To: Design office
Subject: Driverless sweeper for dry floors

We clean warehouses, covered car parks and building sites, and can't find night staff. We need an autonomous floor sweeping robot, 2,000 a year. It must pick up anything from fine dust to a whole drinks can, 66 mm across, and carry about 30 litres or 15 kg of litter.

It should clean a strip at least 600 mm wide, right up to walls, and pass through an 800 mm aisle. Please keep it under 950 mm long, 550 mm high and 75 kg empty. It works at 5 to 40 °C, at 1 m/s or more, on ramps of 8 degrees and over thresholds of 20 mm. It must not drive off a loading bay.

One charge must last four hours, and a recharge less than four. Our docks have two sprung contacts on the centre line, 190 and 225 mm above the floor, giving 29.2 V and up to 16 A.

People will be around it. It needs a touch-sensitive front and an emergency stop that takes the power off everything that drives or sweeps. A stopped or flat robot must hold on a ramp, yet one person must be able to wheel it away; allow for 150 N on whatever they hold. Somebody will sit on it, so allow for 800 N on top. Cleaners empty it and change worn brushes without tools.

Your usual shop and suppliers should do: sheet metal, welding, machining, castings, forgings, profiles, plastics, rubber, coatings and electronics assembly.

The designer's answer:

**What the floor asks for**

I take 65 kg for the robot and 15 kg for its litter. On 8 degrees, 80 kg pulls downhill with 80 × 9.81 × sin 8° = 109 N. On wheels of 170 mm that is 4.6 N m each, and rolling drag adds about 0.7.

Four hours from a pack of 25.6 V and 45 Ah, 1,152 Wh, leaves 288 W on average. That settles how litter is lifted. Suction through an intake 600 wide and 70 high, at 20 m/s, moves 0.84 m³/s. Even at 1 kPa that is 840 W. So brushes move the litter, and a 60 W blower only draws dust against a filter.

**Getting a can into the bin**

Two disc brushes, 376 across, sweep inward to a roller 395 long. A flat disc would sweep litter in with its front half and out again with its rear half. I lean the discs forward by 12 degrees, which lifts the rear tips of the upper row by 376 × sin 12° = 78 mm. A steeper lower row bears on the floor round the front half, over about 660 mm in all. The discs' axes are 344 apart, so their upper rows overlap by 32. On the floor the lower rows leave a narrow strip between them, which the roller sweeps.

The roller is 180 across and turns at 650 rpm. It draws litter under itself, round an extruded aluminium ramp at 91.5 radius, and throws it rearward at 60 degrees. The strip brushes' backs stand at 24.5 radius, so the throat at the ramp is 67 mm: 1 mm more than a can. Over the floor it is 65.5, so a can has to lift the roller by 0.5. From the ramp's end to the crest of a weir in the bin, litter rises 79 mm, which needs 1.25 m/s upward. The tips offer 5.3.

A 120 W motor gives 0.55 N m, and pulleys of 14 and 44 teeth make that 1.6 at the roller after losses. I allow 15 N of drag at the tips, or 1.35 N m. Each side brush has 1.3 N m through 20 and 50 teeth, about 3 after losses, against 12 N at 170 mm, or 2.0. Both drags need testing.

The roller hangs on two steel arms. A self-locking actuator lifts it by 35 and lowers it by 10 as the bristles wear. It pulls with 300 N at 75 mm, 22 N m, against about 4 kg at 140 mm, 5.5 N m. Its rod has a slotted eye, so the roller can ride up over a hump.

**Where the casters can stand**

A single caster on the centre line would stand in the overlapping bristles. The free places ahead of the roller are inside the brush hubs, so each hub holds a caster. The brush's steel spindle is screwed under the floor plate, and its foot is cut level and tapped M10 for the caster's stem. The robot's weight therefore bypasses the brush bearings.

The hub has room for a 75 mm wheel. A 20 mm step meets such a wheel 62 degrees from its lowest point. I buy casters with a 40 mm roller ahead of the wheel, 12 mm off the floor. The roller meets the step at 53 degrees, and the wheel then has about 13 mm left, at 49 degrees.

**Wheels and frame**

Hub motors of 7 N m drive directly, with 5.3 needed on the ramp. A gearmotor and shaft for each wheel would take width from the bin. Each hub has a spring-applied brake of 8 N m, which closes without power. A latching lever behind each sill frees it by hand.

The frame is two side plates of 4 mm mild steel, 414 apart inside, with six cross plates welded to them, five of which are located by tabs. A frame of 40 mm aluminium profile within the same width would leave 342 mm, too little for the roller. Laser cutting and bending need no dedicated tools, and the tabs do much of the jig's work.

A bin that only fits between the plates holds about 28 litres. I widen it over and behind the wheels, to 518 mm, and reach 33. It is moulded in PP and slides out rearward on acetal rails. Its underside rises toward the tail, to clear the foot of a ramp.

**Covers that people sit on**

At 2,000 a year the covers are moulded in PC-ABS, 3 mm thick. Thermoforming would give the skins, but not the bosses, pegs and ribs that locate and support them. Ribs under the deck bear on a steel sensor tray. Behind the screen the console bears on a steel bar, 5 thick and 27 high. With 800 N in the middle of a 414 mm span it sees 82.8 N m. At 4 thick that would be 170 MPa over 486 mm³, too near the steel's 235; at 5 it is 136 over 608.

The handle folds flat on the body, rises by 50 degrees and extends by 240. Its arms are aluminium tubes on die-cast knuckles. Disc springs press each friction washer with 1,400 N. At 12 mm mean radius and a friction of 0.35, the two hold 12 N m, against about 7 from the handle's weight.

**Power, sensing and leads**

The motors, battery, computer, sensors, casters, bristles and bearings are bought. Each of the two motor rails has two relays in series, one on each contact of the stop button. A switch that senses the bin stops the sweeping when the bin is out. The nose carries two nickel-plated brass strips for the dock, and a rubber bumper with a tape switch inside.

Two range sensors look at the floor 470 mm ahead of the casters. From 1.2 m/s at 2 m/s², the robot needs 360 mm. The rest is 90 ms of travel for reaction.

The electronics sit in an aluminium box ahead of the battery. Leads leave through a slit rubber seal on its lid, then run to the nose, up to the top covers, back to the battery and the blower, or out through windows in the side plates. The computer's 25 W go through the box's floor into a finned sink with its own fan.

**Assembly and service**

The frame is welded and coated first, and takes the bin's rails, the front skirt and the nose sensors. Brush drives and casters follow, then the roller with its ramp, and then the wheels, each already clamped in its block. Filter, bin, nose and side panels come next, then electronics and battery, and last the top covers, the handle and the bristles. The bristles pass up over the casters and are held by three thumb screws each. The roller's two half cores come off through the bin's bay, also on thumb screws. Doors in the flanks pull off by hand to reach the actuator and the belt's guard.

**Check against the brief**

- Cleaned width: met, about 660 mm against 600, reaching some 30 beyond the body on each side.
- Aisle: met, 720 mm over the bristles against 800. Length 840, or 940 with the longer bin that I ask for below, against 950, and height 490 against 550: met.
- Mass: met, 65 kg against 75. The longer bin, the stand, the brake lever and any larger battery have to fit in the other 10.
- Four hours: to be tested. 1,152 Wh last 4.6 h at an average of 250 W. But at the full drags that I allow, roller and side brushes take 142 W at their shafts, the wheels 20, the blower 60 and the computer 25. That is 247 W, or 287 with sensors, screen and brake coils, so motor losses would pass the 288. If tests confirm these drags, the battery has to grow: at an assumed 70% for motors, belt and gears, the 162 W at the shafts cost 69 more, and four hours at 356 W take 56 Ah. That is about 3 kg more, and the room for it is to be checked. Recharge: 45 Ah at 16 A is 2.8 h, plus the taper at the end; met if the electronics idle. At their full 3.5 A it is 3.6 h plus the taper, to be tested. A pack of 56 Ah would take 3.5 h plus the taper, and only with the electronics idle.
- Dock: met for height, the strips' centres lie within 1 mm of the contacts' heights. But they lie up to 24 mm behind the bumper's front, and whether the contacts reach that far has to be asked of the buyer.
- Speed: met, 135 rpm gives 1.2 m/s against 1, except within 2 m of people, where the controller holds it to 0.3.
- Ramp of 8 degrees: met for torque and brakes; the tail clears 9.5 degrees. The tyres' grip on a dusty ramp is to be tested.
- Wheeling it away: missed on ramps. The levers free both wheels by hand, and 80 kg take about 125 N up the ramp, which is to be tested together with the handle and its reach over the longer bin. But let go, it would run downhill: the brakes must open only while a lever on the handle is held. It has to work by cable, as a flat robot has no power; the cable's way along the folding, sliding arm and the pull on two brakes are still to be worked out.
- Threshold of 20 mm: to be tested. The frame's lowest steel is 25.7 up and the ramp swings clear, but I estimate that the tyres need a grip of about 0.84 from a standstill. Dusty floors give less, so the controller gives it a run-up. It waits with that until nobody is within 2 m, as the 0.3 m/s allowed there are worth only 5 mm of height.
- Loading bay edges: to be tested, above all on a dusty ramp. Nothing looks at the floor behind, so the controller lets a wheel run backward only over floor that the robot has just crossed going forward. After a start or a push by hand there is no such floor: it goes forward first, or waits for somebody. How true its record of that floor stays when the tyres slip is to be tested.
- Fine dust and cans: to be tested. The throat has 1 mm to spare at the ramp but lacks 0.5 over the floor, where the roller must ride up, and I expect cans to start failing at the weir after about 5 mm of bristle wear. The strip brushes have to be changed by then.
- Bin: 33 litres gross, but only 11 lie behind the weir and below its crest. Above that, litter may slide back through the mouth. I count the 30 litres as missed until a test shows otherwise. The bin has to grow rearward by 100 mm, its underside rising further. At 512 by about 250 inside, that adds 13 litres, 5 of them below the crest; the other 14 of the 30 must heap up behind the weir, which is to be tested. The 15 kg are allowed for in the drive.
- Emergency stop: met in the circuit; either contact cuts both rails. Touch-sensitive front: met at the bumper, 116 to 146 mm up; what meets the nose only above it is left to the cameras. The bumper stands 9 mm ahead of the nose's edge just above it and 20 ahead of the face, so whatever is upright touches it first. With 90 ms for reaction the robot runs on 470 mm from full speed, so within 2 m of people the controller holds it to 0.3 m/s, from which it runs on 50; how surely it sees them is to be tested. The rubber is only 9 deep, so the push on somebody who can't give way has to be measured, and a deeper bumper or a lower speed set by it.
- 150 N on the handle: to be tested. Lifted at full reach, each arm brings 75 N × 694 mm = 52 N m to a stop 15 mm from its hinge, or 3.5 kN. The tubes see about 30 MPa; the knuckle's nose and the hinge screw are the weak spot.
- 800 N on top: met for the steel bar at 5 thick; the moulded covers, the sensor tray and the battery strap are to be tested. Alone, the strap would fail: 60 × 3 over 333 mm, it would see 370 MPa even with rigid ends. Either the console's ribs, which bear on it, are shown to carry the load out to its legs and spare the battery, or it must be stiffened.
- Emptying without tools: met, one hand frees the left latch and the other pulls the bin. Brush changes: the screws need no tools, but the side brushes only come off downward past the casters, so the nose has to be raised, and the robot has no stand for that. I count this as missed for the side brushes. The robot needs a stand that locks and lifts the casters by 55 mm: the brush takes 47 with its lower row bent flat, and at 62, which is 9.5 degrees over the 373 mm to the drive wheels, the tail meets the floor. The lifting force is still to be worked out.
- 5 to 40 °C: the roller's PP cores have room to grow on their steel shaft; the computer's cooling at 40 and the battery's capacity at 5 are to be tested.
- 2,000 a year: the processes suit it; not costed.

**Not yet safe near loading bays and people**

The model that follows lacks the brake lever on the handle, the longer bin, the nose stand, and the larger battery, stiffer strap and deeper bumper that tests may ask for. It can't be released without the first three, nor before the tests at edges and near people.

design.py (build123d, millimetres) builds the pieces and their assembly, and ends with product, the parts list, where each made piece names the folder of its shop programs. Its other words: bodies: what moves as one, the first standing still; joins: how the copies of a body hold; joints: a tree, each at 0 in the pose drawn; stops: copies that meet at the end of a range; loops: pins that close a linkage; couples: gears, screws, belts and cables; followers: pushed along until they touch; rolls: how it runs on the floor; springs: their two ends; cables: drawn only; order: each copy with the way it comes from, and how far; show: about six seconds of the product at work; along: threaded on before the wire is fixed; bends: pressed aside as the other moves; carries: the load of its use; yearly: how many are made in a year; spec: the ratings, loads, sizes and flows of such a product; drives: what moves each axis; tools: tool points with their payload. Part 1 of 5:

FILE: design.py
"""Autonomous floor sweeping robot. The nose points to -y; +x is the robot's left."""

from functools import cache, partial
from math import acos, asin, atan2, cos, degrees, hypot, pi, radians, sin, tan

from build123d import *


SIDES = (1, -1)  # left, right
X, Y, Z = Vector(1, 0, 0), Vector(0, 1, 0), Vector(0, 0, 1)

# Axes
WHEEL_D, WHEEL_W, TRACK, AXLE_Y = 170, 44, 544, 130
AXLE_Z = WHEEL_D / 2
BRUSH_D, BRUSH_X, BRUSH_Y, BRUSH_TILT = 376, 172, -256, 12
BRUSH_Z = BRUSH_D / 2 * sin(radians(BRUSH_TILT))
ROLLER_D, ROLLER_Y = 180, 30
ROLLER = (ROLLER_Y, ROLLER_D / 2)
PIVOT, LIFT_ANGLE, PRESS_ANGLE = (-110, 125), 14, -4  # the roller lifts 35, and presses or wears 10
RAMP_R, RAMP_ANGLE = ROLLER_D / 2 + 1.5, 60  # the roller draws litter under itself, round this ramp, and throws it into the bin at this angle
RAMP_SWING = 26  # the ramp trails on the roller's axis, and swings up over a step of 20
RELEASE_AT, RELEASE_ANGLE = 146, 20  # the hand levers of the wheels' brakes, behind the sills
HANDLE_X, HANDLE_Y, HANDLE_Z = 242.5, -82, 437
HANDLE_ANGLE, HANDLE_STROKE = 50, 240
LATCH_PIVOT, LATCH_TIP, LATCH_ANGLE = (262, 336), (219, 319), 11

# Covers
WALL, SEAM, BOND, INLAY = 3, 0.6, 0.1, 1.5
INSIDE_R, OUTSIDE_R, ROOT_R = WALL / 2, 1.5 * WALL, WALL / 4  # where moulded walls meet, and at the roots of bosses
LEDGE_Z, DECK_Z, CONSOLE_SLOPE = 416, 457, 4.5
FRAME_TOP = LEDGE_Z - WALL
NOSE_END, DECK_END, CONSOLE_END = -116, 30, 246
DECK_HALF, PANEL_X = 222, 243
SILL_X, SILL_Z, LEAN = 286, 150, 0.09  # the flank: half width, at this height, and its slope
FLANK = Plane((SILL_X, 0, SILL_Z), x_dir=Y, z_dir=(1, 0, LEAN))
CHIN_LOW, CHIN_HIGH = (-374, 173), (-384, 266)  # the flat that carries the charging strips
CHIN = Plane((0, *CHIN_LOW), x_dir=X, z_dir=X.cross(Vector(0, *CHIN_HIGH) - Vector(0, *CHIN_LOW)))
BROW = [(135, 400), (128, 413), (92, 420, 60), (56, 441, 30)]
LENS_Z, WINDOW_Z, BROW_Z, HEADLIGHT_Z = 384, 328, 427, 252
RANGER_X, RANGER_Z = 186, 207
SCOOP, SCOOP_FADE, SCOOP_ANGLE = [(151, 183), (210, 183, 3), (210, 256, 26), (151, 256)], (158, -378), 2.5  # the hollow round each corner window
WING_SCREW, WING_EDGE = (-248, 351), [(-256, 117), (-144, 155), (NOSE_END, 157), (NOSE_END, FRAME_TOP - 0.4)]
WING_PAD_X, WING_SEAT_X = 246, 248
WING_STEP, WING_FADE_Z, WING_RISE = [(-234, 240), (-100, 240), (-100, 390), (-234, 386, 22)], 280, 0.5
STRIP_L, STRIP_W, STRIP_T, STUD_X = 75, 10, 3, 25
STRIP_HEIGHTS = (17, 52)
SHELL_BOSSES, SHELL_PEGS = [(s * 90, 372) for s in SIDES], [(s * 100, 137) for s in SIDES]
HEADLIGHT_Y, HEADLIGHT_SCREWS = -366, [(x, HEADLIGHT_Z - 16) for x in (-120, 120)]
LIDAR_Y, STATUS_Y, TOP_CAMERA_Y = -63, -128, -226
CONSOLE = Plane((0, DECK_END, DECK_Z), x_dir=X, z_dir=Z.rotate(Axis.X, -CONSOLE_SLOPE))
SCREEN_AT, SCREEN_W, SCREEN_L = (0, 118), 286, 170
STOP_AT, BUTTON_AT, MICROPHONE_AT = (-188, 94), (-188, 142), (-190, 22)
LAMP_Y, LAMP_Z, LAMP_L, LAMP_H = -204, 422, 128, 15
SHUT_OFF = 4  # the lean of faces where a mould's halves shut on each other, as at the lamp notches' ends
COVER_SCREW_X = 234  # under the handle's arms
DECK_SCREWS, CONSOLE_SCREWS, REAR_SCREWS = (16,), (50, 215), (256, 284)
DECK_PEGS, BUFFER_AT = [(s * 120, -236) for s in SIDES], (237, 236)
PANEL_WELLS, PANEL_BOSS = [(-84, 250), (44, 240), (48, 205)], (312, 384)
DOOR_PEGS, PEG_D, GROMMET_D, GROMMET_LIP = [(-88, 188), (-60, 248), (24, 248)], 6, 10, 1.5
POWER_AT, FLAP_SCREW = (-43, 295), (38, 298)
POD_BOSSES = [(112, 388), (168, 362)]
POD_WINDOW = Plane((280, 82, 359), x_dir=(9, 71, -94), z_dir=Vector(9, 71, -94).cross(Vector(32, 70, -46)))
CHEEK_BOSSES = [(250, 100), (335, 100), (225, 225), (330, 268)]
ARCH_R = 96
DOOR_TOP, FLAP_TOP = 265, 325
REBATE_R = 1.2  # in the inside corners of the doors' rebate
SILL = [(-59, 164), (17, 144), (72, 144)]
DOOR = [(-107, 158), *SILL, (58, DOOR_TOP), (-94, DOOR_TOP)]
FLAP = [(-94, DOOR_TOP + 1), (58, DOOR_TOP + 1), (52, FLAP_TOP, 8), (-87, FLAP_TOP, 8)]
BIN_SEAM = [(134, 170), (156, 219), (365, 313), (430, 313)]
POCKET = [(198, 346, 16), (202, 268, 12), (282, 298, 10), (281, 364, 16)]
GRIP = [(258, 158, 14), (354, 186, 10), (346, 232, 6), (266, 205, 14)]

# Frame
PLATE_X, PLATE_T = 207, 4
PLATE_OUT = PLATE_X + PLATE_T
CAMERA_PLATE_Y, FLOOR_LIP_Y = -316, -390.5
SHELF_Z, SHELF_TAB_X = 315, 247
BRIDGE_TOP, STRAP_TOP = 427, 407
POCKET_X = 266


def flank(y, z):
    """A point of the flat, leaning side."""
    return SILL_X - LEAN * (z - SILL_Z), y, z


def nose_flank(y, z):
    """Ahead of the doors the side narrows, for the front shell's draft."""
    return flank(y, z)[0] + 0.02 * (y - NOSE_END), y, z


# Cages of the sculpted skins: rings from the bottom up, each the left half from nose to tail, and the blend at each ring.
NOSE_CAGE = [
    (0, [(45, -395, 95), (135, -395, 95), (216, -384, 95), (276, -347, 95), nose_flank(-290, 95), nose_flank(-220, 95), nose_flank(-160, 95), nose_flank(-90, 95), nose_flank(0, 95)]),
    (3, [(45, -395, 149), (135, -395, 149), (215, -384, 149), (272, -346, 152), nose_flank(-290, 166), nose_flank(-220, 184), nose_flank(-160, 205), nose_flank(-90, 228), nose_flank(0, 232)]),
    (3, [(45, *CHIN_LOW), (135, *CHIN_LOW), (207, -358, 177), (243, -326, 186), (261, -277, 198), (269, -220, 214), (276, -160, 232), nose_flank(-90, 250), nose_flank(0, 252)]),
    (6, [(45, *CHIN_HIGH), (135, *CHIN_HIGH), (212, -367, 264), (235, -316, 264), (254, -271, 266), (264, -220, 270), (271, -160, 274), nose_flank(-90, 276), nose_flank(0, 276)]),
    (5, [(45, -366, 291), (130, -359, 293), (192, -339, 300), (229, -308, 307), (250, -268, 310), (260, -220, 310), (268, -160, 310), nose_flank(-90, 310), nose_flank(0, 310)]),
    (0, [(45, -341, 450), (125, -333, 450), (184, -317, 450), (219, -294, 450), (241, -260, 450), (250, -220, 450), (256, -160, 450), nose_flank(-90, 450), nose_flank(0, 450)]),
]
DECK_CAGE = [
    (0, [(25, -355, 400), (62, -354, 400), (105, -343, 400), (140, -338, 400), (186, -324, 400), (223, -299, 400), (245, -263, 400), (254, -220, 400), (261, -160, 400), (265, -90, 400), (265, 200, 400)]),
    (3, [(25, -352, 445), (62, -351, 445), (105, -342, 421), (140, -337, 420), (185, -323, 420), (222, -298, 420), (244, -262, 422), (253, -220, 424), (259, -160, 426), (263, -90, 426), (263, 200, 426)]),
    (22, [(25, -318, 455), (60, -316, 455), (102, -310, 453), (135, -305, 453), (172, -294, 453), (201, -273, 453), (220, -246, 453), (229, -212, 453), (236, -160, 454), (244, -90, 456), (244, 180, 456)]),
    (0, [(20, -258, DECK_Z), (50, -257, DECK_Z), (85, -254, DECK_Z), (112, -250, DECK_Z), (140, -243, DECK_Z), (162, -230, DECK_Z), (178, -212, DECK_Z), (188, -188, DECK_Z), (196, -150, DECK_Z), (204, -90, DECK_Z), (204, 140, DECK_Z)]),
]
HOOD_CAGE = [
    (0, [flank(-260, 120), flank(-60, 120), flank(45, 120), flank(110, 120), (289, 160, 120), (291, 240, 120), (293, 320, 120), (291, 396, 120), (210, 402, 120), (70, 404, 120)]),
    (5, [flank(-260, 190), flank(-60, 190), flank(45, 195), flank(110, 220), (292, 160, 246), (298, 240, 282), (300, 320, 316), (292, 391, 332), (210, 397, 332), (70, 399, 332)]),
    (12, [flank(-260, 300), flank(-60, 300), flank(45, 300), flank(110, 304), flank(160, 322), flank(240, 354), (265, 305, 376), (258, 352, 382), (195, 364, 382), (70, 367, 382)]),
    (4, [*[flank(y, LEDGE_Z - 0.4) for y in (-260, -60, 45, 110, 160, 240)], (261, 300, LEDGE_Z - 0.4), (253, 345, LEDGE_Z - 0.4), (192, 358, LEDGE_Z - 0.4), (70, 361, LEDGE_Z - 0.4)]),
    (0, [*[(241, y, LEDGE_Z) for y in (-240, -60, 45, 110, 160, 240, 295)], (235, 330, LEDGE_Z), (188, 340, LEDGE_Z), (70, 343, LEDGE_Z)]),
]
CHEEK_CAGE = [
    (0, [(268, 0, 30), (268, 200, 30), (268, 322, 30), (264, 385, 30), (205, 388, 30), (70, 391, 30)]),
    (22, [(283, 0, 80), (283, 200, 80), (283, 322, 80), (279, 385, 80), (205, 389, 80), (70, 392, 80)]),
    (0, [(290, 0, 325), (290, 200, 325), (292, 322, 325), (287, 388, 325), (208, 394, 325), (70, 397, 325)]),
]
BUMPER_PLAN = [(45, -404), (135, -404), (219, -392), (282, -353), (297, -292), (298, -220), (298, -100)]
BUMPER_CAGE = [(blend, [(x * size, y * size, z) for x, y in BUMPER_PLAN]) for blend, size, z in ((0, 0.986, 116), (2, 0.996, 121), (1, 1, 128), (1, 1, 134), (2, 0.996, 141), (0, 0.982, 146))]
BUMPER_END, BUMPER_LEAD, TAPE_HALF = -264, (135, 131), 278
POD_FACES = [(POD_WINDOW.origin, POD_WINDOW.z_dir), ((263, 100, 411), (0.53, 0, 0.85)), ((296, 100, 360), (0.96, 0.2, 0.2)), ((272, 107, 307), (0.6, 0.22, -0.77)), ((265, 188, 380), (0.5, 0.82, 0.24))]


# ---------------------------------------------------------------- Sketches and features that many pieces use

def side(x):
    """The plane at x, drawn in y and z."""
    return Plane.YZ.offset(x)


def front(y):
    """The plane at y, drawn in x and z; it faces the nose."""
    return Plane.XZ.offset(-y)


def level(z):
    return Plane.XY.offset(z)


def polar(r, angle, about=(0, 0)):
    return about[0] + r * cos(radians(angle)), about[1] + r * sin(radians(angle))


def outline(corners, r=0, grow=0):
    """A polygon with rounded corners; a third number is that corner's own radius."""
    if sum(a[0] * b[1] - a[1] * b[0] for a, b in zip(corners, [*corners[1:], corners[0]])) < 0:
        corners = corners[::-1]
    with BuildSketch() as sketch:
        Polygon(*[c[:2] for c in corners], align=None)
        for c in corners:
            if radius := c[2] if len(c) > 2 else r:
                fillet(sketch.vertices().sort_by_distance((*c[:2], 0))[0], radius)
        if grow:
            offset(amount=grow, kind=Kind.INTERSECTION)
    return sketch.sketch


def both(half):
    """Corners on +x, and their mirror images."""
    return [*half, *[(-c[0], *c[1:]) for c in reversed(half)]]


def pad(w, h, r=0, at=(0, 0)):
    with BuildSketch() as sketch:
        with Locations(at):
            RectangleRounded(w, h, r) if r else Rectangle(w, h)
    return sketch.sketch


def slot(a, b, width):
    with BuildSketch() as sketch:
        with Locations(((a[0] + b[0]) / 2, (a[1] + b[1]) / 2)):
            SlotCenterToCenter(hypot(b[0] - a[0], b[1] - a[1]), width, rotation=degrees(atan2(b[1] - a[1], b[0] - a[0])))
    return sketch.sketch


def discs(d, places=((0, 0),)):
    with BuildSketch() as sketch:
        with Locations(*places):
            Circle(d / 2)
    return sketch.sketch


def hexagon(across):
    with BuildSketch() as sketch:
        RegularPolygon(across / 2, 6, major_radius=False)
    return sketch.sketch


def block(x0, x1, y0, y1, z0, z1):
    return Solid.make_box(x1 - x0, y1 - y0, z1 - z0, Plane((x0, y0, z0)))


def posts(plane, places, d, length, draft=0.75):
    """Drafted bosses or core pins that stand on a plane: d across there, wider along it (narrower if the draft is negative)."""
    far = d / 2 + abs(length) * tan(radians(draft))
    return [Solid.make_cone(d / 2, far, abs(length), Plane(plane.from_local_coords(p), z_dir=plane.z_dir * length)) for p in places]


def pilots(plane, places, d, room):
    """Cored holes for thread-forming screws, down to the wall that bounds the room."""
    return [pin & room for pin in posts(plane, places, d + 0.1, 50, -0.6)]


def prism(sketch, amount, taper=0):
    with BuildPart() as part:
        extrude(sketch, amount, taper=taper)
    return part.part


def hollow(x, corners, draft, depth):
    """The room of a pocket in the left flank, with its floor at x, and depth more all round."""
    with BuildPart() as part:
        extrude(side(x - depth) * outline(corners, grow=depth), 50, taper=-draft)
        fillet(part.faces().sort_by(Axis.X)[0].edges(), INSIDE_R + depth)
    return part.part


def half_section(corners):
    """A section in radius and height, to revolve about z."""
    return Plane.XZ * outline(corners)


def other_hand(piece, about=Plane.YZ):
    with BuildPart() as part:
        add(piece)
        mirror(about=about, mode=Mode.REPLACE)
    return part.part


def inset(rings, depth):
    """A cage moved inward, square to its faces; its end rings stay level."""
    moved = []
    for i, ring in enumerate(rings):
        moved.append([])
        for j, p in enumerate(ring):
            ups = [rings[k + 1][j] - rings[k][j] for k in (i - 1, i) if 0 <= k < len(rings) - 1]
            normals = [t.cross(u).normalized() for t in (p - ring[j - 1], ring[(j + 1) % len(ring)] - p) for u in ups]
            mean = sum(normals, Vector()) / len(normals)
            q = p - mean * (depth / mean.dot(mean))
            moved[-1].append(q if len(ups) == 2 else Vector(q.X, q.Y, p.Z - depth))
    return moved


def skin(cage, depth=0):
    """The smooth solid inside a cage, less depth all round: tangent patches round each ring, and a blend across it."""
    rings = inset([[Vector(p) for p in both(half)] for _, half in cage], depth)
    strips, last = [], rings[0]
    for (blend, _), below, ring, above in zip(cage[1:], rings, rings[1:], rings[2:]):
        start, end = ([p + (q - p).normalized() * blend for p, q in zip(ring, other)] for other in (below, above))
        strips += [[last, start], [start, ring, end]]
        last = end
    strips.append([last, rings[-1]])

    def spans(ring):
        return [[(ring[j - 1] + p) / 2, p, (p + ring[(j + 1) % len(ring)]) / 2] for j, p in enumerate(ring)]

    patches = [Face.make_bezier_surface(list(net)) for strip in strips for net in zip(*map(spans, strip))]
    ends = [Face(Wire([Edge.make_bezier(*span) for span in spans(ring)])) for ring in (rings[0], rings[-1])]
    return Solid(Shell(patches + ends))


@cache
def nose(depth=0):
    return skin(NOSE_CAGE, depth)


@cache
def crown(depth=0):
    return skin(DECK_CAGE, depth)


@cache
def hood(depth=0):
    return skin(HOOD_CAGE, depth)


@cache
def haunch(depth=0):
    return skin(CHEEK_CAGE, depth)


@cache
def blister(depth=0):
    """The faceted body of a side pod."""
    with BuildPart() as part:
        add(block(257 - depth, 320, -50, 300, 250, 470))
        for point, normal in POD_FACES:
            split(bisect_by=Plane(point, z_dir=normal).offset(-depth), keep=Keep.BOTTOM)
        fillet([e for e in part.edges() if e.center().X > 258], 7 - depth)
    return part.part


# ---------------------------------------------------------------- Nose

PILOT, BOSS, SMALL_PILOT, SMALL_BOSS, FLOOR = 3.3, 8.4, 2.3, 6, 2.4  # for 4.2 and 2.9 thread-forming screws


def scoop_floor(s, depth=0):
    """The nose, turned in a little toward the corner."""
    return nose(depth).rotate(Axis((s * SCOOP_FADE[0], SCOOP_FADE[1], 0), Z), s * SCOOP_ANGLE)


def scooped_nose(depth=0):
    scoops = [prism(front(-300) * outline([(s * x, *rest) for x, *rest in SCOOP], grow=depth), 120) - scoop_floor(s, depth) for s in SIDES]
    return nose(depth) - scoops


def nose_inlays():
    """Each recess: its outline, and the skin that it lies in."""
    return {
        "bezel": (slot((0, WINDOW_Z - 10), (0, LENS_Z), 46), nose),
        "headlight": (outline(both([(140, HEADLIGHT_Z - 9), (147, HEADLIGHT_Z + 10)]), 2), nose),
        "ranger": (pad(38, 36, 4, (RANGER_X, RANGER_Z)), partial(scoop_floor, 1)),
        "other ranger": (pad(38, 36, 4, (-RANGER_X, RANGER_Z)), partial(scoop_floor, -1)),
    }


def insert_outline():
    return outline(both([(62, 6, 14), (79, 67, 3)]))


def nose_blank(margin=0):
    """What is kept of the nose: from the sill to the deck's seam, and up into the brow."""
    with BuildPart() as part:
        extrude(side(-330) * outline([(-470, 113), *WING_EDGE, (-470, LEDGE_Z + 0.2)], grow=-margin), 660)
        extrude(front(-470) * outline(both(BROW), grow=-SEAM - margin), -150)
    return part.part


def wing_step(s):
    """A raised field on the wing, which fades into it toward the sill."""
    leaning = nose().rotate(Axis((s * SILL_X, 0, WING_FADE_Z), Y), s * WING_RISE)
    return prism(side(s * 235) * outline(WING_STEP), s * 60) & leaning


def make_front_shell():
    tips, (wing_y, wing_z) = front(FLOOR_LIP_Y + 10), WING_SCREW
    with BuildPart() as part:
        add(scooped_nose())
        add([wing_step(s) for s in SIDES])
        add(scooped_nose(WALL), mode=Mode.SUBTRACT)
        bosses = posts(front(CAMERA_PLATE_Y), SHELL_BOSSES, BOSS, 60) + posts(tips, SHELL_PEGS, PEG_D, 20) + posts(front(HEADLIGHT_Y), HEADLIGHT_SCREWS, SMALL_BOSS, 30)
        bosses += [prism(front(wing_y + 6) * pad(10, 12, at=(s * (WING_PAD_X + 5.1), wing_z)), 25, -0.6) for s in SIDES]
        add([boss & nose(WALL / 2) for boss in bosses])
        add(nose_blank(), mode=Mode.INTERSECT)
        add([prism(front(-300) * shape, 120) - ground(INLAY) for shape, ground in nose_inlays().values()], mode=Mode.SUBTRACT)
        extrude(CHIN.offset(-INLAY) * insert_outline(), 2, mode=Mode.SUBTRACT)
        with BuildSketch(front(-300)):
            add([pad(84, 14, 6, (0, BROW_Z)), discs(28, [(0, LENS_Z)]), pad(26, 42, 2, (0, WINDOW_Z)), pad(268, 10, 2, (0, HEADLIGHT_Z)), pad(84, 50, 5, (0, 208))])
            add([pad(28, 26, 3, (s * RANGER_X, RANGER_Z)) for s in SIDES])
            add(discs(10, [BUMPER_LEAD]))
        extrude(amount=120, mode=Mode.SUBTRACT)
        extrude(tips * discs(PEG_D / 2, SHELL_PEGS), 10, mode=Mode.SUBTRACT)
        add(pilots(front(CAMERA_PLATE_Y), SHELL_BOSSES, PILOT, nose(FLOOR)) + pilots(front(HEADLIGHT_Y), HEADLIGHT_SCREWS, SMALL_PILOT, nose(FLOOR)), mode=Mode.SUBTRACT)
        for s in SIDES:
            add(posts(side(s * (WING_PAD_X - 2)), [WING_SCREW], 4.6, s * 6) + posts(side(s * WING_SEAT_X), [WING_SCREW], 8.4, s * 10), mode=Mode.SUBTRACT)
    return part.part


def inlay(name, proud=0):
    """A pane that follows the nose in one of its recesses."""
    shape, ground = nose_inlays()[name]
    with BuildPart() as part:
        with BuildSketch(front(-300)):
            add(shape)
            offset(amount=-SEAM)
        extrude(amount=120)
        add(ground(-proud), mode=Mode.INTERSECT)
        add(ground(INLAY - BOND), mode=Mode.SUBTRACT)
    return part.part


def make_camera_bezel():
    with BuildPart() as part:
        add(inlay("bezel", 0.3))
        with BuildSketch(front(-300)):
            add([discs(24, [(0, LENS_Z)]), pad(21, 37, 2, (0, WINDOW_Z))])
        extrude(amount=120, mode=Mode.SUBTRACT)
    return part.part


def make_headlight_lens():
    return inlay("headlight", 0.3)


@cache
def make_corner_window_left():
    return inlay("ranger")


def make_corner_window_right():
    return other_hand(make_corner_window_left())


def make_brow_window():
    with BuildPart() as part:
        with BuildSketch(front(-300)):
            add(outline(both(BROW), grow=-1))
            add(pad(190, 40, at=(0, LEDGE_Z + 20)), mode=Mode.INTERSECT)
            add(pad(82, 13, 6, (0, BROW_Z)), mode=Mode.SUBTRACT)
        extrude(amount=120)
        add(nose(-INLAY), mode=Mode.INTERSECT)
        add(nose(-BOND), mode=Mode.SUBTRACT)
    return part.part


STUDS = [(s * STUD_X, h) for h in STRIP_HEIGHTS for s in SIDES]
INSERT_PROUD = 1


def make_nose_insert():
    with BuildPart() as part:
        with BuildSketch(level(-INLAY)):
            add(insert_outline())
            offset(amount=-SEAM)
            add(discs(4.5, STUDS), mode=Mode.SUBTRACT)
        extrude(amount=INLAY + INSERT_PROUD)
        chamfer(part.faces().sort_by(Axis.Z)[-1].outer_wire().edges(), 0.8)
    return part.part


def bumper_channel():
    """The room for the tape switch; a rib behind the bumper's crest stands 0.3 off the tape."""
    with BuildPart() as part:
        add(skin([(0, [(x * 0.99, y * 0.99, z) for x, y in BUMPER_PLAN]) for z in (123, 139)]))
        add(block(-TAPE_HALF - 2, TAPE_HALF + 2, -420, -300, 0, 200), mode=Mode.INTERSECT)
        add(block(-290, 290, -420, -290, BUMPER_LEAD[1] - 1.5, BUMPER_LEAD[1] + 1.5) - nose(-INLAY - 0.3), mode=Mode.SUBTRACT)
    return part.part


def bumper_blank(margin=0):
    return prism(side(-340) * outline([(-420, 115), (BUMPER_END, 115, 10), (BUMPER_END, 147, 10), (-420, 147)], grow=-margin), 680)


def make_bumper():
    with BuildPart() as part:
        add(skin(BUMPER_CAGE))
        add(nose(-BOND), mode=Mode.SUBTRACT)
        add(bumper_channel(), mode=Mode.SUBTRACT)
        add(bumper_blank(), mode=Mode.INTERSECT)
    return part.part


def make_contact_strip():
    with BuildPart() as part:
        add(block(-TAPE_HALF, TAPE_HALF, -420, -300, 125, 137))
        add(nose(-INLAY), mode=Mode.INTERSECT)
        add(nose(-BOND), mode=Mode.SUBTRACT)
    return part.part


# ---------------------------------------------------------------- Deck and console

SKIRT_DRAFT = 1.5
FORK_L = 54
PLINTH_AT, PLINTH_W, PLINTH_L = (0, -97), 74, 156
RIB_XS, RIB_YS, EDGE_RIB_YS, RIB_TIP, RIB_GAP = (40, 195), (-250, -165, -27), (24, 37, 67), 1.2, 0.2
SCREEN_RIB_X, CONSOLE_BAR_Y, CONSOLE_BAR_TOP, CONSOLE_BAR_LOW, CONSOLE_BAR_T = 135, 230, 438, 411, 5


def deck_body(depth=0):
    """The crown, notched for the handle's arms."""
    with BuildPart() as part:
        add(crown(depth))
        for s in SIDES:
            notch = outline([(s * DECK_HALF, NOSE_END + 4, 5), (s * 330, NOSE_END + 4), (s * 330, 300), (s * DECK_HALF, 300)], grow=depth - 0.6)
            extrude(level(390) * notch, 90, taper=-SKIRT_DRAFT, mode=Mode.SUBTRACT)
            if depth == WALL:  # outside, the notch keeps its crisp rim
                fillet(part.edges(Select.NEW).filter_by(lambda e: e.center().Z > 400), INSIDE_R)
    return part.part


def deck_trim(margin=0):
    """What lies under the deck's rim: the seam, the brow and the notches for the corner lights."""
    corner = (LAMP_L / 2, (LAMP_H + SEAM) / 2)
    notch = Pos(LAMP_Y, LAMP_Z) * outline(both([polar(2 * LAMP_H, SHUT_OFF - 90, corner), (*corner, 7)]), grow=margin)
    with BuildPart() as part:
        extrude(side(-340) * outline([(-470, 330), (120, 330), (120, FRAME_TOP), (NOSE_END, FRAME_TOP), (-470, LEDGE_Z + 0.6)], grow=margin), 680)
        extrude(front(-470) * outline(both(BROW), grow=margin), -160)
        extrude(side(-340) * notch, 680)
    return part.part


def feet(y0, y1, screws):
    """The flanges that lie on the frame under the handle's arms"""
    with BuildSketch(level(FRAME_TOP)) as sketch:
        for s in SIDES:
            add(outline([(s * (DECK_HALF - 1.5), y0), (s * (PANEL_X - SEAM), y0), (s * (PANEL_X - SEAM), y1), (s * (DECK_HALF - 1.5), y1)]))
            add(discs(5, [(s * COVER_SCREW_X, y) for y in screws]), mode=Mode.SUBTRACT)
    return sketch.sketch


def plinth_openings():
    return [discs(52, [(0, LIDAR_Y)]), pad(42, 46, 3, (0, STATUS_Y))]


def rib(w, h, at, steel_z):
    """A drafted rib whose tip stands just over steel, and bears on it when somebody leans on the cover"""
    return prism(level(steel_z + RIB_GAP) * pad(w, h, at=at), DECK_Z - steel_z, -0.55)


def make_deck():
    tips, span, (first, _, last) = level(BRIDGE_TOP - 8), 2 * RIB_XS[-1] + 8, RIB_YS
    ribs = [rib(span, RIB_TIP, (0, y), BRIDGE_TOP) for y in RIB_YS] + [rib(span, RIB_TIP, (0, EDGE_RIB_YS[0]), STRAP_TOP)]
    ribs += [rib(RIB_TIP, last - first, (s * x, (first + last) / 2), BRIDGE_TOP) for s in SIDES for x in RIB_XS]
    with BuildPart() as part:
        add(deck_body())
        add(deck_body(WALL), mode=Mode.SUBTRACT)
        add(deck_trim(), mode=Mode.SUBTRACT)
        split(bisect_by=front(DECK_END - SEAM / 2))
        add([feature & crown(WALL / 2) for feature in ribs + posts(tips, DECK_PEGS, PEG_D, 40, 0.55)])
        add(pilots(-tips, [(x, -y) for x, y in DECK_PEGS], PILOT, crown(FLOOR)), mode=Mode.SUBTRACT)
        extrude(feet(0, DECK_END - 1, DECK_SCREWS), WALL)  # short, so that the deck lifts out between the raised handle's arms
        fillet(part.edges(Select.NEW).group_by(Axis.Z)[-1], INSIDE_R)
        with BuildSketch(level(DECK_Z)):
            add([*plinth_openings(), discs(30, [(0, TOP_CAMERA_Y)])])
        extrude(amount=-10, mode=Mode.SUBTRACT)
    return part.part


@cache
def make_corner_light_left():
    with BuildPart() as pocket:
        extrude(side(220) * pad(LAMP_L - 4.5, LAMP_H - 4.5, 4.8, (LAMP_Y, LAMP_Z)), 60, taper=0.7)
        add(crown(WALL / 2), mode=Mode.INTERSECT)
        fillet(pocket.edges(Select.NEW), 1)
    with BuildPart() as part:
        add(prism(side(220) * pad(LAMP_L + SEAM, LAMP_H + SEAM, 7.3, (LAMP_Y, LAMP_Z)), 60, 0.7) & crown(-0.5))
        add(prism(side(200) * pad(LAMP_L + 10, LAMP_H + 3, 2, (LAMP_Y, LAMP_Z + 2)), 100) & crown(WALL + BOND))  # bonding flange
        add(crown(WALL + 1.3), mode=Mode.SUBTRACT)
        add(pocket.part, mode=Mode.SUBTRACT)
    return part.part


def make_corner_light_right():
    return other_hand(make_corner_light_left())


def make_lidar_plinth():
    with BuildPart() as part:
        extrude(pad(PLINTH_W, PLINTH_L, 12, PLINTH_AT), 3)
        chamfer(part.edges().group_by(Axis.Z)[-1], 2)
        with BuildSketch():
            add(plinth_openings())
        extrude(amount=3, mode=Mode.SUBTRACT)
    return part.part


def make_camera_ring():
    with BuildPart() as part:
        revolve(half_section([(17, 0), (33, 0), (33, 1), (27, 2.5), (17, 2.5)]))
    return part.part


def console_body(depth=0):
    with BuildPart() as part:
        extrude(level(390) * outline(both([(DECK_HALF, -60), (DECK_HALF, CONSOLE_END, 42)]), grow=0.6 - depth), 90, taper=SKIRT_DRAFT)
        split(bisect_by=CONSOLE.offset(-depth), keep=Keep.BOTTOM)
        fillet(part.faces().sort_by(Axis.Z)[-1].edges().sort_by(Axis.Y)[1:], 4 - depth)
    return part.part


def make_console():
    """Ahead of the screen its ribs bear on the battery strap, and behind it its top on the console bar; two ribs run between these."""
    fore, aft = EDGE_RIB_YS[-1], CONSOLE_BAR_Y - CONSOLE_BAR_T - 1.5
    ribs = [rib(2 * RIB_XS[-1], RIB_TIP, (0, y), STRAP_TOP) for y in EDGE_RIB_YS[1:]]
    ribs += [rib(RIB_TIP, aft - fore, (s * SCREEN_RIB_X, (fore + aft) / 2), CONSOLE_BAR_LOW + 1) for s in SIDES]
    with BuildPart() as part:
        add(console_body())
        add(console_body(WALL), mode=Mode.SUBTRACT)
        add(block(-300, 300, DECK_END + SEAM / 2, 300, FRAME_TOP, 500), mode=Mode.INTERSECT)
        extrude(feet(DECK_END + 1, CONSOLE_END - 1, CONSOLE_SCREWS), WALL)
        fillet(part.edges(Select.NEW).group_by(Axis.Z)[-1], INSIDE_R)
        add([feature & console_body(WALL / 2) for feature in ribs])
        extrude(CONSOLE * slot(STOP_AT, BUTTON_AT, 46), -0.6, mode=Mode.SUBTRACT)
        with BuildSketch(CONSOLE.offset(-WALL / 2)):
            add([pad(SCREEN_W - 30, SCREEN_L - 16, 4, SCREEN_AT), discs(22.6, [STOP_AT]), discs(16.6, [BUTTON_AT]), discs(8, [MICROPHONE_AT])])  # IEC 60947-5-1 holes D22 and D16
        extrude(amount=5, dir=Z, both=True, mode=Mode.SUBTRACT)
    return part.part


def make_screen_frame():
    with BuildPart() as part:
        extrude(pad(SCREEN_W + 16, SCREEN_L + 16, 14), 3)
        chamfer(part.edges().group_by(Axis.Z)[-1], 1.5)
        extrude(pad(SCREEN_W + 2, SCREEN_L + 2, 8), 3, mode=Mode.SUBTRACT)
    return part.part


# ---------------------------------------------------------------- Flanks and tail

def arch():
    return side(200) * discs(2 * ARCH_R, [(AXLE_Y, AXLE_Z)])


def panel_body(depth=0):
    """The hood with the door's rebate, the latch pocket and the screw wells."""
    rebate = outline([(-111, 125), (74, 125), *DOOR[-2:-1], *FLAP[2:], DOOR[-1]], grow=1 + depth)
    with BuildPart() as recess:
        extrude(side(240) * rebate, 80)
        split(bisect_by=FLANK.offset(-WALL - depth))
        fillet(recess.faces().sort_by(Axis.X)[0].edges(), REBATE_R)
    with BuildPart() as part:
        add(hood(depth))
        add(recess.part, mode=Mode.SUBTRACT)
        if depth == WALL:  # outside, the rebate keeps its crisp rim
            fillet(part.edges(Select.NEW), REBATE_R)
        add(hollow(POCKET_X, POCKET, 2, depth), mode=Mode.SUBTRACT)
        fillet(part.edges(Select.NEW), OUTSIDE_R - depth)
        add(posts(side(PLATE_OUT + WALL - depth), PANEL_WELLS, 10 + 1.5 * depth, 90, 1), mode=Mode.SUBTRACT)
        fillet(part.edges(Select.NEW), OUTSIDE_R - depth)
    return part.part


SPRING_PEG, PAWL = (233, 355), (219, 312)
POD_SEAT_X, LEDGE_FROM = 258, HANDLE_Y + FORK_L / 2 + 1


@cache
def make_side_panel_left():
    start = NOSE_END + SEAM
    edge = [(start, 157), *SILL, *BIN_SEAM, (430, 430), (LEDGE_FROM, 430), (LEDGE_FROM, 393), (start, 393)]
    with BuildPart() as part:
        add(panel_body())
        add(panel_body(WALL), mode=Mode.SUBTRACT)
        extrude(side(200) * outline(edge), 120, mode=Mode.INTERSECT)
        add([block(190, PANEL_X, -200, 450, 400, 450), block(190, PANEL_X, 300, 450, 200, 450)], mode=Mode.SUBTRACT)
        extrude(arch(), 120, mode=Mode.SUBTRACT)
        bosses = posts(side(SHELF_TAB_X), [PANEL_BOSS], BOSS, 40) + posts(side(POD_SEAT_X), POD_BOSSES, 7.5, 30)
        add([boss & hood(WALL / 2) for boss in bosses] + posts(side(POCKET_X - 11), [LATCH_PIVOT], 14, 9) + posts(side(262), [FLAP_SCREW], SMALL_BOSS, 6))
        fillet(part.edges(Select.NEW), ROOT_R)
        add(posts(side(POCKET_X - 11), [SPRING_PEG], 4, 11))
        with BuildSketch(side(250)):
            add(outline([(-72, 176), (30, 160), (30, 232), (-66, 232)], 8))  # reaches the lift actuator or the belt
            add(pad(30, 28, 8, (-84, 155)))  # lets a finger under the door
            add(outline([(48, 396), (105, 319), (150, 336), (96, 396)], 5))  # for the pod's camera
            add([discs(GROMMET_D, DOOR_PEGS), discs(20, [POWER_AT]), discs(SMALL_PILOT, [FLAP_SCREW]), discs(3.4, POD_BOSSES), discs(9.4, [LATCH_PIVOT])])
            add(pad(18, 23.3, 2, (PAWL[0] - 2, PAWL[1] + 5.5)))
        extrude(amount=60, mode=Mode.SUBTRACT)
        add([prism(side(250) * discs(GROMMET_D + 5, [peg]), 60).split(FLANK.offset(-WALL - GROMMET_LIP)) for peg in DOOR_PEGS], mode=Mode.SUBTRACT)
        extrude(side(SHELF_TAB_X) * discs(PILOT, [PANEL_BOSS]), 12, mode=Mode.SUBTRACT)
        extrude(side(PLATE_X) * discs(5, PANEL_WELLS), 8, mode=Mode.SUBTRACT)
    return part.part


def make_side_panel_right():
    return other_hand(make_side_panel_left())


def flank_plate(corners):
    with BuildPart() as part:
        extrude(side(240) * outline(corners), 80)
        split(bisect_by=FLANK, keep=Keep.BOTTOM)
        split(bisect_by=FLANK.offset(-WALL))
    return part.part


@cache
def make_door_left():
    with BuildPart() as part:
        add(flank_plate(DOOR))
        extrude(arch(), 120, mode=Mode.SUBTRACT)
        for peg in DOOR_PEGS:
            tip = side(flank(*peg)[0] - 13)
            add(posts(tip, [peg], PEG_D, 11.5))
            extrude(tip * discs(PEG_D / 2, [peg]), 10, mode=Mode.SUBTRACT)
    return part.part


def make_door_right():
    return other_hand(make_door_left())


FLAP_SEAT_X = flank(*FLAP_SCREW)[0] - 1


@cache
def make_switch_panel_left():
    with BuildPart() as part:
        add(flank_plate(FLAP))
        with BuildSketch(side(250)):
            add([discs(20, [POWER_AT]), discs(3.4, [FLAP_SCREW])])
        extrude(amount=60, mode=Mode.SUBTRACT)
        extrude(side(FLAP_SEAT_X) * discs(8, [FLAP_SCREW]), 5, mode=Mode.SUBTRACT)
    return part.part


def make_switch_panel_right():
    return other_hand(make_switch_panel_left())


@cache
def make_pod_left():
    with BuildPart() as part:
        add(blister())
        add(blister(2.5), mode=Mode.SUBTRACT)
        add([boss & blister(1.25) for boss in posts(side(POD_SEAT_X), POD_BOSSES, SMALL_BOSS, 50)])
        add(hood(-0.02), mode=Mode.SUBTRACT)
        add(pilots(side(POD_SEAT_X + 5), POD_BOSSES, SMALL_PILOT, blister(2)), mode=Mode.SUBTRACT)
        extrude(POD_WINDOW.offset(-1.25) * pad(56, 13, 4), 4, dir=X, both=True, mode=Mode.SUBTRACT)
    return part.part


def make_pod_right():
    return other_hand(make_pod_left())


VENTS = [(x, 381) for x in range(-150, 151, 12)]


def make_rear_cover():
    half = PANEL_X - SEAM
    with BuildPart() as part:
        add(hood())
        add(hood(WALL), mode=Mode.SUBTRACT)
        add(block(-half, half, CONSOLE_END + 1, 430, BIN_SEAM[-1][1], 430), mode=Mode.INTERSECT)
        with BuildSketch(level(320)):
            with Locations(*VENTS):
                SlotOverall(20, 5, rotation=90)
            add(discs(5, [(s * COVER_SCREW_X, y) for s in SIDES for y in REAR_SCREWS]))
        extrude(amount=110, mode=Mode.SUBTRACT)
    return part.part


def paddle(depth=0):
    with BuildPart() as part:
        extrude(side(POCKET_X + 0.3) * slot(LATCH_TIP, LATCH_PIVOT, 32 - 2 * depth), 15.5 - depth, taper=1.5)
        fillet(part.edges().group_by(Axis.X)[-1], 4 - depth)
    return part.part


LATCH_END_X = POCKET_X - 11.3


@cache
def make_bin_latch_left():
    with BuildPart() as part:
        add(paddle())
        add(paddle(2.5), mode=Mode.SUBTRACT)
        add(posts(side(LATCH_END_X), [LATCH_PIVOT], 8.9, 26, 0.5))
        add(posts(side(LATCH_END_X), [LATCH_PIVOT], PILOT + 0.1, 25, -0.6), mode=Mode.SUBTRACT)
        y, z = PAWL
        extrude(side(251) * outline([(y + 0.6, z - 6), (y + 2, z - 6), (y + 2, z + 8), (y - 2, z + 8), (y - 2, z - 1.6)]), 29, taper=-0.5)
    return part.part


def make_bin_latch_right():
    return other_hand(make_bin_latch_left())


# ---------------------------------------------------------------- Bin

BIN_FRONT, BIN_REAR, BIN_FLOOR, BIN_TOP, BIN_DRAFT = 107, 387, 30, 311, 0.75
BIN_NARROW, BIN_WIDE, BIN_SHOULDER, BIN_STEP = 204, 259, 165, 226
RAIL_TOP, RIM_LEAD = 62, 2
NOTCH_FLANKS = (3.7, 14)  # the left pawl locks; the right one rides out of its notch, so that one hand unlatches and the other pulls
BIN_NOSE, MOUTH = 136, [(90, 74), (142, 76, 2), (142, 150, 40), (121, 241, 4), (90, 242)]  # the ramp ends over the nose, and rises in the mouth
WEIR_Y, WEIR_TOP = 186, 158  # litter flies over it, and can't slide back
BIN_RAKE = Plane((0, 280, BIN_FLOOR), x_dir=X, z_dir=Z.rotate(Axis.X, 8))  # the tail clears the floor at the foot of a 9.5 degree slope
BIN_WALL = Plane((BIN_WIDE, 0, BIN_TOP), x_dir=Y, z_dir=X.rotate(Axis.Y, BIN_DRAFT))


def bin_body(depth=0):
    """A narrow tub between the wheels, and a wide one that passes over and behind them."""
    with BuildPart() as wide:
        extrude(level(BIN_TOP) * outline(both([(BIN_WIDE, BIN_SHOULDER, 8), (BIN_WIDE, BIN_REAR, 44)]), grow=-depth), RAIL_TOP + depth - BIN_TOP, taper=BIN_DRAFT)
        extrude(side(-300) * outline([(100, 0), (BIN_STEP + 2, 0), (BIN_STEP, 124), (100, 250)], grow=depth), 600, mode=Mode.SUBTRACT)
    with BuildPart() as part:
        extrude(level(BIN_TOP) * outline(both([(BIN_NARROW, BIN_FRONT, 12), (BIN_NARROW, BIN_REAR, 12)]), grow=-depth), BIN_FLOOR + depth - BIN_TOP, taper=BIN_DRAFT)
        split(bisect_by=BIN_RAKE.offset(depth))
        fillet(part.edges().sort_by_distance(BIN_RAKE.origin)[0], 100 - depth)
        extrude(side(-300) * outline([(90, 0), (BIN_NOSE + 1, 0), (BIN_NOSE - 1, 150), (90, 240)], grow=depth), 600, mode=Mode.SUBTRACT)
        fillet(part.edges().sort_by_distance((0, BIN_NOSE, BIN_FLOOR))[0], 7 - depth)
        add(wide.part)
    return part.part


def pawl_notches(margin=0):
    y, z = PAWL
    return [prism(side(s * BIN_NARROW) * outline([(y - flank_l, z), (y + 0.5, z - 7), (y + 3, z - 7), (y + 6, z)], grow=margin), s * 100) for s, flank_l in zip(SIDES, NOTCH_FLANKS)]


def make_bin():
    with BuildPart() as part:
        add(bin_body())
        chamfer(part.edges().group_by(Axis.Z)[-1], RIM_LEAD)  # leads the rim under the foam seal
        add(bin_body(WALL), mode=Mode.SUBTRACT)
        extrude(side(-300) * outline(MOUTH), 600, mode=Mode.SUBTRACT)
        add(prism(level(WEIR_TOP) * pad(2 * BIN_NARROW, RIB_TIP, at=(0, WEIR_Y)), BIN_FLOOR - WEIR_TOP, -0.5) & bin_body(WALL / 2))
        extrude(front(BIN_SHOULDER - 1) * discs(5, [MAGNET_AT]), -2 * WALL, mode=Mode.SUBTRACT)
        add([pin for s in SIDES for pin in posts(side(s * (BIN_WIDE - 9)), CHEEK_BOSSES, 5, s * 12)], mode=Mode.SUBTRACT)
        add(pawl_notches(), mode=Mode.SUBTRACT)
    return part.part


def cheek_body(depth=0):
    with BuildPart() as part:
        add(haunch(depth))
        add(hollow(265, GRIP, 3, depth), mode=Mode.SUBTRACT)
        fillet(part.edges(Select.NEW), OUTSIDE_R - depth)
    return part.part


CHEEK_X = 226


@cache
def make_bin_cheek_left():
    with BuildPart() as part:
        add(cheek_body())
        add(cheek_body(WALL), mode=Mode.SUBTRACT)
        extrude(side(CHEEK_X) * outline([*BIN_SEAM, (430, 52), (134, 34)], grow=-2), 100, mode=Mode.INTERSECT)
        extrude(arch(), 120, mode=Mode.SUBTRACT)
        add([boss.split(BIN_WALL) & haunch(WALL / 2) for boss in posts(side(250), CHEEK_BOSSES, BOSS, 50)])
        fillet(part.edges(Select.NEW), ROOT_R)
        add(pilots(side(255), CHEEK_BOSSES, PILOT, haunch(FLOOR)), mode=Mode.SUBTRACT)
    return part.part


def make_bin_cheek_right():
    return other_hand(make_bin_cheek_left())


# ---------------------------------------------------------------- Sizes of the chassis

BRUSHES = Plane((0, BRUSH_Y, BRUSH_Z), x_dir=X, z_dir=Z.rotate(Axis.X, BRUSH_TILT))  # the plane of the bristles' tips
FLOOR_H, FLOOR_R, FLOOR_REAR, FLOOR_HALF, LIP_HALF = 100, 105, 118, 278, 122
MODULE, CARRIER_TEETH, PINION_TEETH, PINION_ANGLE = 2, 50, 20, 135
GEAR_CENTRES = MODULE * (CARRIER_TEETH + PINION_TEETH) / 2
SPINDLE_SCREWS = [polar(19.5, a) for a in (90, 215, 325)]  # uneven, so that the caster stands upright
COVER_EARS = [polar(110, a) for a in (90, 155, 220)]
GEARMOTOR_SCREWS = [polar(17.5, a) for a in range(0, 360, 90)]
RING_SCREWS = [polar(79, a) for a in range(0, 360, 120)]
SPINDLE_D, SPINDLE_FLANGE_D, SPINDLE_FLANGE_H, SPINDLE_FOOT, SHOULDER_D = 25, 52, 93, 59.5, 28.5
BEARING_HEIGHTS, BEARING_W, CLIP_D, CLIP_W = (66, 85), 7, 23.9, 1.3
CASTER = BRUSHES.from_local_coords((BRUSH_X, 0, SPINDLE_FOOT))
CASTER_D, CASTER_TRAIL, STEM_D, STEM_L = 75, 25, 10, 14
CLIMBER_D, CLIMBER_AHEAD, CLIMBER_Z = 40, 35, 32  # a roller ahead of each caster's wheel, off the floor, takes a threshold in two lower steps
PINION_H, PINION_W, PINION_L, PINION_HUB_D, PINION_BORE, SET_SCREW_H = 73, 8, 19, 22, 10, 14

ARM_X, ARM_T = 213, 4
ARM_OUT = ARM_X + ARM_T
BELT_CENTRES, BELT_ANGLE, BELT_PITCH, BIG_TEETH, SMALL_TEETH = 163.25, 136, 5, 44, 14
MOTOR = polar(BELT_CENTRES, BELT_ANGLE, ROLLER)
MOTOR_SCREWS = [polar(24, BELT_ANGLE + a) for a in (-90, 0, 90)]
HOUSING_SCREWS = [polar(18.5, a) for a in (90, 210, 330)]
HOUSING_D, HOUSING_L, HOUSING_SEAT, HOUSING_DEPTH, HOUSING_BORE = 46, 11, 28, 8, 22
LUG, ANCHOR, ACTUATOR_X, FLOAT = (-35, 125), (-35, 268), 235, 28
SHAFT_D, ARM_FLATS, SHAFT_END = 16, 12, ARM_OUT - 0.3
SHAFT_FLATS = ARM_FLATS - 0.08
ROLLER_HEX, JOURNAL_D, JOURNAL_FLAT, CORE_HALF, CORE_D, STRIPS = 14, 12, 5, 197.5, 34, 4
JOURNAL_PRESS, CORE_SEAT, CORE_SCREWS, CORE_HOLE_D, END_CAP_L = 0.01, 10, (-140, 160), 6, 6.6
SHOULDER_X, PULLEY_X, PULLEY_WEB, PULLEY_SCREW_Z = ARM_X - HOUSING_DEPTH, 218.5, 10, -8.5
END_CAP_X = (CORE_HALF + SHOULDER_X - END_CAP_L) / 2  # each cap floats on the hexagon, between the core and the bearing's inner ring
SLEEVE_D, SLEEVE_L, SLEEVE_COLLAR_D, SLEEVE_COLLAR_L, SLEEVE_BORE = 9.9, 27, 16, 9, 6.4
RAMP_HALF, RAMP_FROM, RAMP_TAIL, RAMP_WALL, RAMP_DEPTH, RAMP_PORTS = CORE_HALF + 2, 30, 40, 2.5, 8.7, (43, 57)
LIP_ANGLE, LIP_L, LIP_NOSE, LIP_SOLE, BEAD_D, BEAD_AT = 24, 20, 1, 0.5, 4, 32.5
HANGER_X, SHIELD_R, RAMP_PIN_R, RAMP_PIN_ANGLE = PLATE_X - 0.8 - WALL, 52, 29, 120
RAMP_PIN = polar(RAMP_PIN_R, RAMP_PIN_ANGLE, ROLLER)
SILL_Y, SILL_TAB_Z, SILL_TOP = BIN_NOSE - 3, 49, 58

AXLE_D, AXLE_FLATS = 16, 13
BLOCK_W, BLOCK_L, BLOCK_LOW, BLOCK_HIGH, LEAD_GROOVE_W, LEAD_GROOVE_D = 38, 64, -6, 44, 10, 12
BLOCK_SCREWS, CAP_SCREWS = [(y, z) for y in (-20, 20) for z in (20, 36)], (-20, 20)
RAIL_T, RAIL_L, RAIL_Y, RAIL_TO = 4, 114, 293, 350
RAIL_SECTION = [(0, 40), (RAIL_T, 40), (RAIL_T, RAIL_TOP - RAIL_T), (12, RAIL_TOP - RAIL_T), (12, RAIL_TOP), (-8.4, RAIL_TOP), (-8.4, RAIL_TOP - RAIL_T), (0, RAIL_TOP - RAIL_T)]
RAIL_HOLES = [(-40, 48), (40, 48)]
RAIL_SCREWS = [(RAIL_Y + y, z) for y, z in RAIL_HOLES]
GUARD_X, GUARD_SCREWS = PLATE_OUT + 30, [(89, 62), (89, 112)]

BELT_GUARD, BELT_GUARD_SCREWS = [(80, 28), (80, 150, 30), (-56, 237, 30), (-138, 237, 12), (-138, 186, 30), (-18, 28)], [*GUARD_SCREWS, (-53, 59), (-10, 220)]
SKIRT_T, CLAMP_T = 3, 1.5
SIDE_CLAMPS, SIDE_CLAMP_HOLES, SIDE_SKIRT_TOP = [(-43, 40), (85, 40)], [(-9, 0), (9, 0)], 49
SIDE_SKIRT_SCREWS = [(y + u, z) for y, z in SIDE_CLAMPS for u, _ in SIDE_CLAMP_HOLES]
SKIRT_STUDS = [(x, 146) for x in (-180, 0, 180)]
TUNNEL_Y, TUNNEL_Z, INTAKE_H, SHEET_T = -62, 136, 68, 2
TAB_W, SILL_TAB_W, TAB_PLAY, DROP_IN = 20, 12, 0.2, 0.5  # DROP_IN: the play beside a tray as it is lowered in; its screws spring the flanges out
FLOOR_TABS, TRAY_TABS, NOSE_TAB_Z = (-15, 70), (-10, 75), 175
TUNNEL_PEGS, TUNNEL_PEG_W, TUNNEL_PEG_HOLE = [(TUNNEL_Y - SHEET_T / 2, 144), (BIN_FRONT - SHEET_T / 2, 295)], 4, 4.6
FOAM_T, FOAM_GAP = 6, 4  # free and squeezed
TRAY_Z, BATTERY_W, BATTERY_L, BATTERY_H, BATTERY_Y = 252, 330, 170, 148, 17
STRAP_T, STRAP_W, STRAP_Y = 3, 60, 42
STRAP_SCREWS = [(s * 184, STRAP_Y + y) for s in SIDES for y in (-18, 18)]
CONSOLE_BAR_SCREWS = [(204, z) for z in (366, 388)]
FILTER_Y, LEDGE_UNDER, CHAMBER_TOP, FILTER_BAY_X = 235, 347, 361, 84
BAY_W, BAY_L, FILTER_BOSS_L = 138.4, 190.4, 18
FILTER_SCREWS = [(s * x, s * y) for s in SIDES for x, y in ((165.5, 0), (0, 93.5))]
CHAMBER_STUDS = [(s * 187, y) for s in SIDES for y in (-90, 90)] + [(0, -114), (0, 114)]
FAN_AT = (72, -20)
FAN_SCREWS = [polar(72, a) for a in (130, 215, 320)]
DUCT_AT, DUCT_SCREWS = (111, 50), [(s * 37, 18) for s in SIDES]
BOX_Y, BOX_Z, BOX_TOP, LID_HALF = -188, 275, 338, 86
BOX_SCREWS = [(BOX_Y + y, 325) for y in (-68, 68)]
LID_SCREWS = [(s * 150, y) for s in SIDES for y in (-99, 99)]
BOARD_Z, BOARD_T = BOX_Z + 8, 1.6
CONTROL_AT, CONTROL_SIZE, POWER_BOARD_AT, POWER_SIZE = (0, -42), (180, 80), (0, 43), (200, 80)
DRIVER_AT, COMPUTER_AT = (-150, 0), (150, 0)
MODULE_SCREWS = [(x, y) for x in (-36, 36) for y in (-62, 62)]
HEAT_SINK_W, HEAT_SINK_L, HEAT_SINK_H, HEAT_SINK_BASE, HEAT_SINK_Y = 98, 112, 30, 5, 31
FIN_XS, FIN_T, COOLER_W, COOLER_H, COOLER_HOLES, COOLER_TAP = (3.5, 10.5, 17.5, 41, 48), 2, 60, 25, 50, 8
HEAT_SINK_SCREWS, COOLER_SCREWS = [(x, y) for x in (-36, 36) for y in (0, 62)], [(s * COOLER_HOLES / 2, HEAT_SINK_Y + t * COOLER_HOLES / 2) for s in SIDES for t in SIDES]
COMPUTER_SCREWS = [p for p in MODULE_SCREWS if p not in HEAT_SINK_SCREWS]
BRIDGE_Z, BRIDGE_ENDS, BRIDGE_SCREWS = BRIDGE_TOP - SHEET_T, (-256, -24), [(y, 395) for y in (-234, -172, -124)]
LAMP_SCREWS, LAMP_BOARD_Z = [(LAMP_Y + y, 395) for y in (-50, 50)], 409
SPEAKER_AT, BIN_SWITCH_AT, BIN_SWITCH_T = (110, 318), (140, 280), 20
MAGNET_AT = (PLATE_OUT + BIN_SWITCH_T / 2, BIN_SWITCH_AT[1])
MAGNET_SEAT = Plane((MAGNET_AT[0], BIN_SHOULDER + (BIN_TOP - MAGNET_AT[1]) * tan(radians(BIN_DRAFT)), MAGNET_AT[1]), x_dir=X, z_dir=-Y.rotate(Axis.X, BIN_DRAFT))
# Each sensor: where it sits on its plate, and its two screws about that place.
NOSE_SENSORS = {"Brow camera": ([(0, BROW_Z)], (30, 0)), "Colour camera": ([(0, LENS_Z)], (12, 0)), "Upright camera": ([(0, WINDOW_Z)], (0, 14)),
                "Speaker": ([SPEAKER_AT], (22, 0))}
RANGE_SENSOR = {"Range sensor": ([(0, 0)], (9, 0))}
DECK_SENSORS = {"Lidar": ([(0, LIDAR_Y)], (21, 0)), "Status display": ([(0, STATUS_Y)], (14, 0)), "Top camera": ([(0, TOP_CAMERA_Y)], (11, 0))}
SENSORS = NOSE_SENSORS | RANGE_SENSOR | DECK_SENSORS
RANGER_TILT, RANGER_BEND = 30, 13
RANGER_Y = CAMERA_PLATE_Y - SHEET_T * (2 - cos(radians(RANGER_TILT))) - RANGER_BEND * sin(radians(RANGER_TILT))
RANGERS = [Plane((s * RANGER_X, RANGER_Y, RANGER_Z + 20), x_dir=X, z_dir=-Y.rotate(Axis.X, RANGER_TILT)) for s in SIDES]


def about(centre, places):
    return [(centre[0] + x, centre[1] + y) for x, y in places]


def sensor_screws(sensors):
    return [p for places, (x, y) in sensors.values() for at in places for p in about(at, [(x, y), (-x, -y)])]


def plug_slots(sensors):
    """A way for each sensor's plug, between its screws."""
    return [pad(*((9.5, 15) if x else (15, 9.5)), 2, at) for places, (x, _) in sensors.values() for at in places]


def board_holes(size):
    return [(i * (size[0] / 2 - 5), j * (size[1] / 2 - 5)) for i in (-1, 0, 1) for j in SIDES]


STANDOFFS = about(CONTROL_AT, board_holes(CONTROL_SIZE)) + about(POWER_BOARD_AT, board_holes(POWER_SIZE))


# ---------------------------------------------------------------- Sheet metal
# A blank is (outline, thickness, bends, tapped holes). A bend is (where it starts, the way to its flange, angle), the outermost first.

K_FACTOR = 0.38
EDGE_BREAK = 0.3  # on the frame's plates that a hand meets from below, or through the bin's bay


def allowance(t, angle=90):
    """The length of a bend in the flat; the inside radius is one thickness."""
    return radians(abs(angle)) * t * (1 + K_FACTOR)


def folded(flat, t, bends=(), taps=None, broken=False):
    with BuildPart() as part:
        extrude(flat, t)
        if broken:  # the outline and the windows, on both faces
            chamfer([e for face in part.faces().filter_by(Plane.XY) for e in face.edges() if not e.is_closed], EDGE_BREAK)
        for d, places in (taps or {}).items():
            extrude(discs(d, places), t, mode=Mode.SUBTRACT)
        for start, way, angle in bends:
            way, length = Vector(way), allowance(t, angle)
            line = Plane(Vector(start), z_dir=way)
            hinge = Axis(Vector(*start, 2 * t if angle > 0 else -t), way.cross(Z))
            flange = split(part.part, line.offset(length), mode=Mode.PRIVATE)
            split(bisect_by=line, keep=Keep.BOTTOM)
            roots = [f for f in part.faces().filter_by(line) if abs(line.to_local_coords(f.center()).Z) < 1e-4]
            revolve(roots, hinge if angle > 0 else -hinge, abs(angle))
            add(flange.translate(-way * length).rotate(hinge, angle))
    return part.part


def floor_top(y):
    return BRUSH_Z + (FLOOR_H + PLATE_T) / cos(radians(BRUSH_TILT)) + (y - BRUSH_Y) * tan(radians(BRUSH_TILT))


FORK_SCREWS = [(y, -43) for y in (-20, 20)]
PLATE_WINDOWS = [(136, 40, (-168, 363)), (140, 56, (30, 352))]


def edge_on(plane, along, above, w, t):
    """A tab or slot, drawn in y and z, for a cross plate that lies along a sloping plane."""
    corners = [plane.from_local_coords((0, along + i * w / 2, above + j * t / 2)) for i, j in ((-1, -1), (1, -1), (1, 1), (-1, 1))]
    return outline([(p.Y, p.Z) for p in corners])
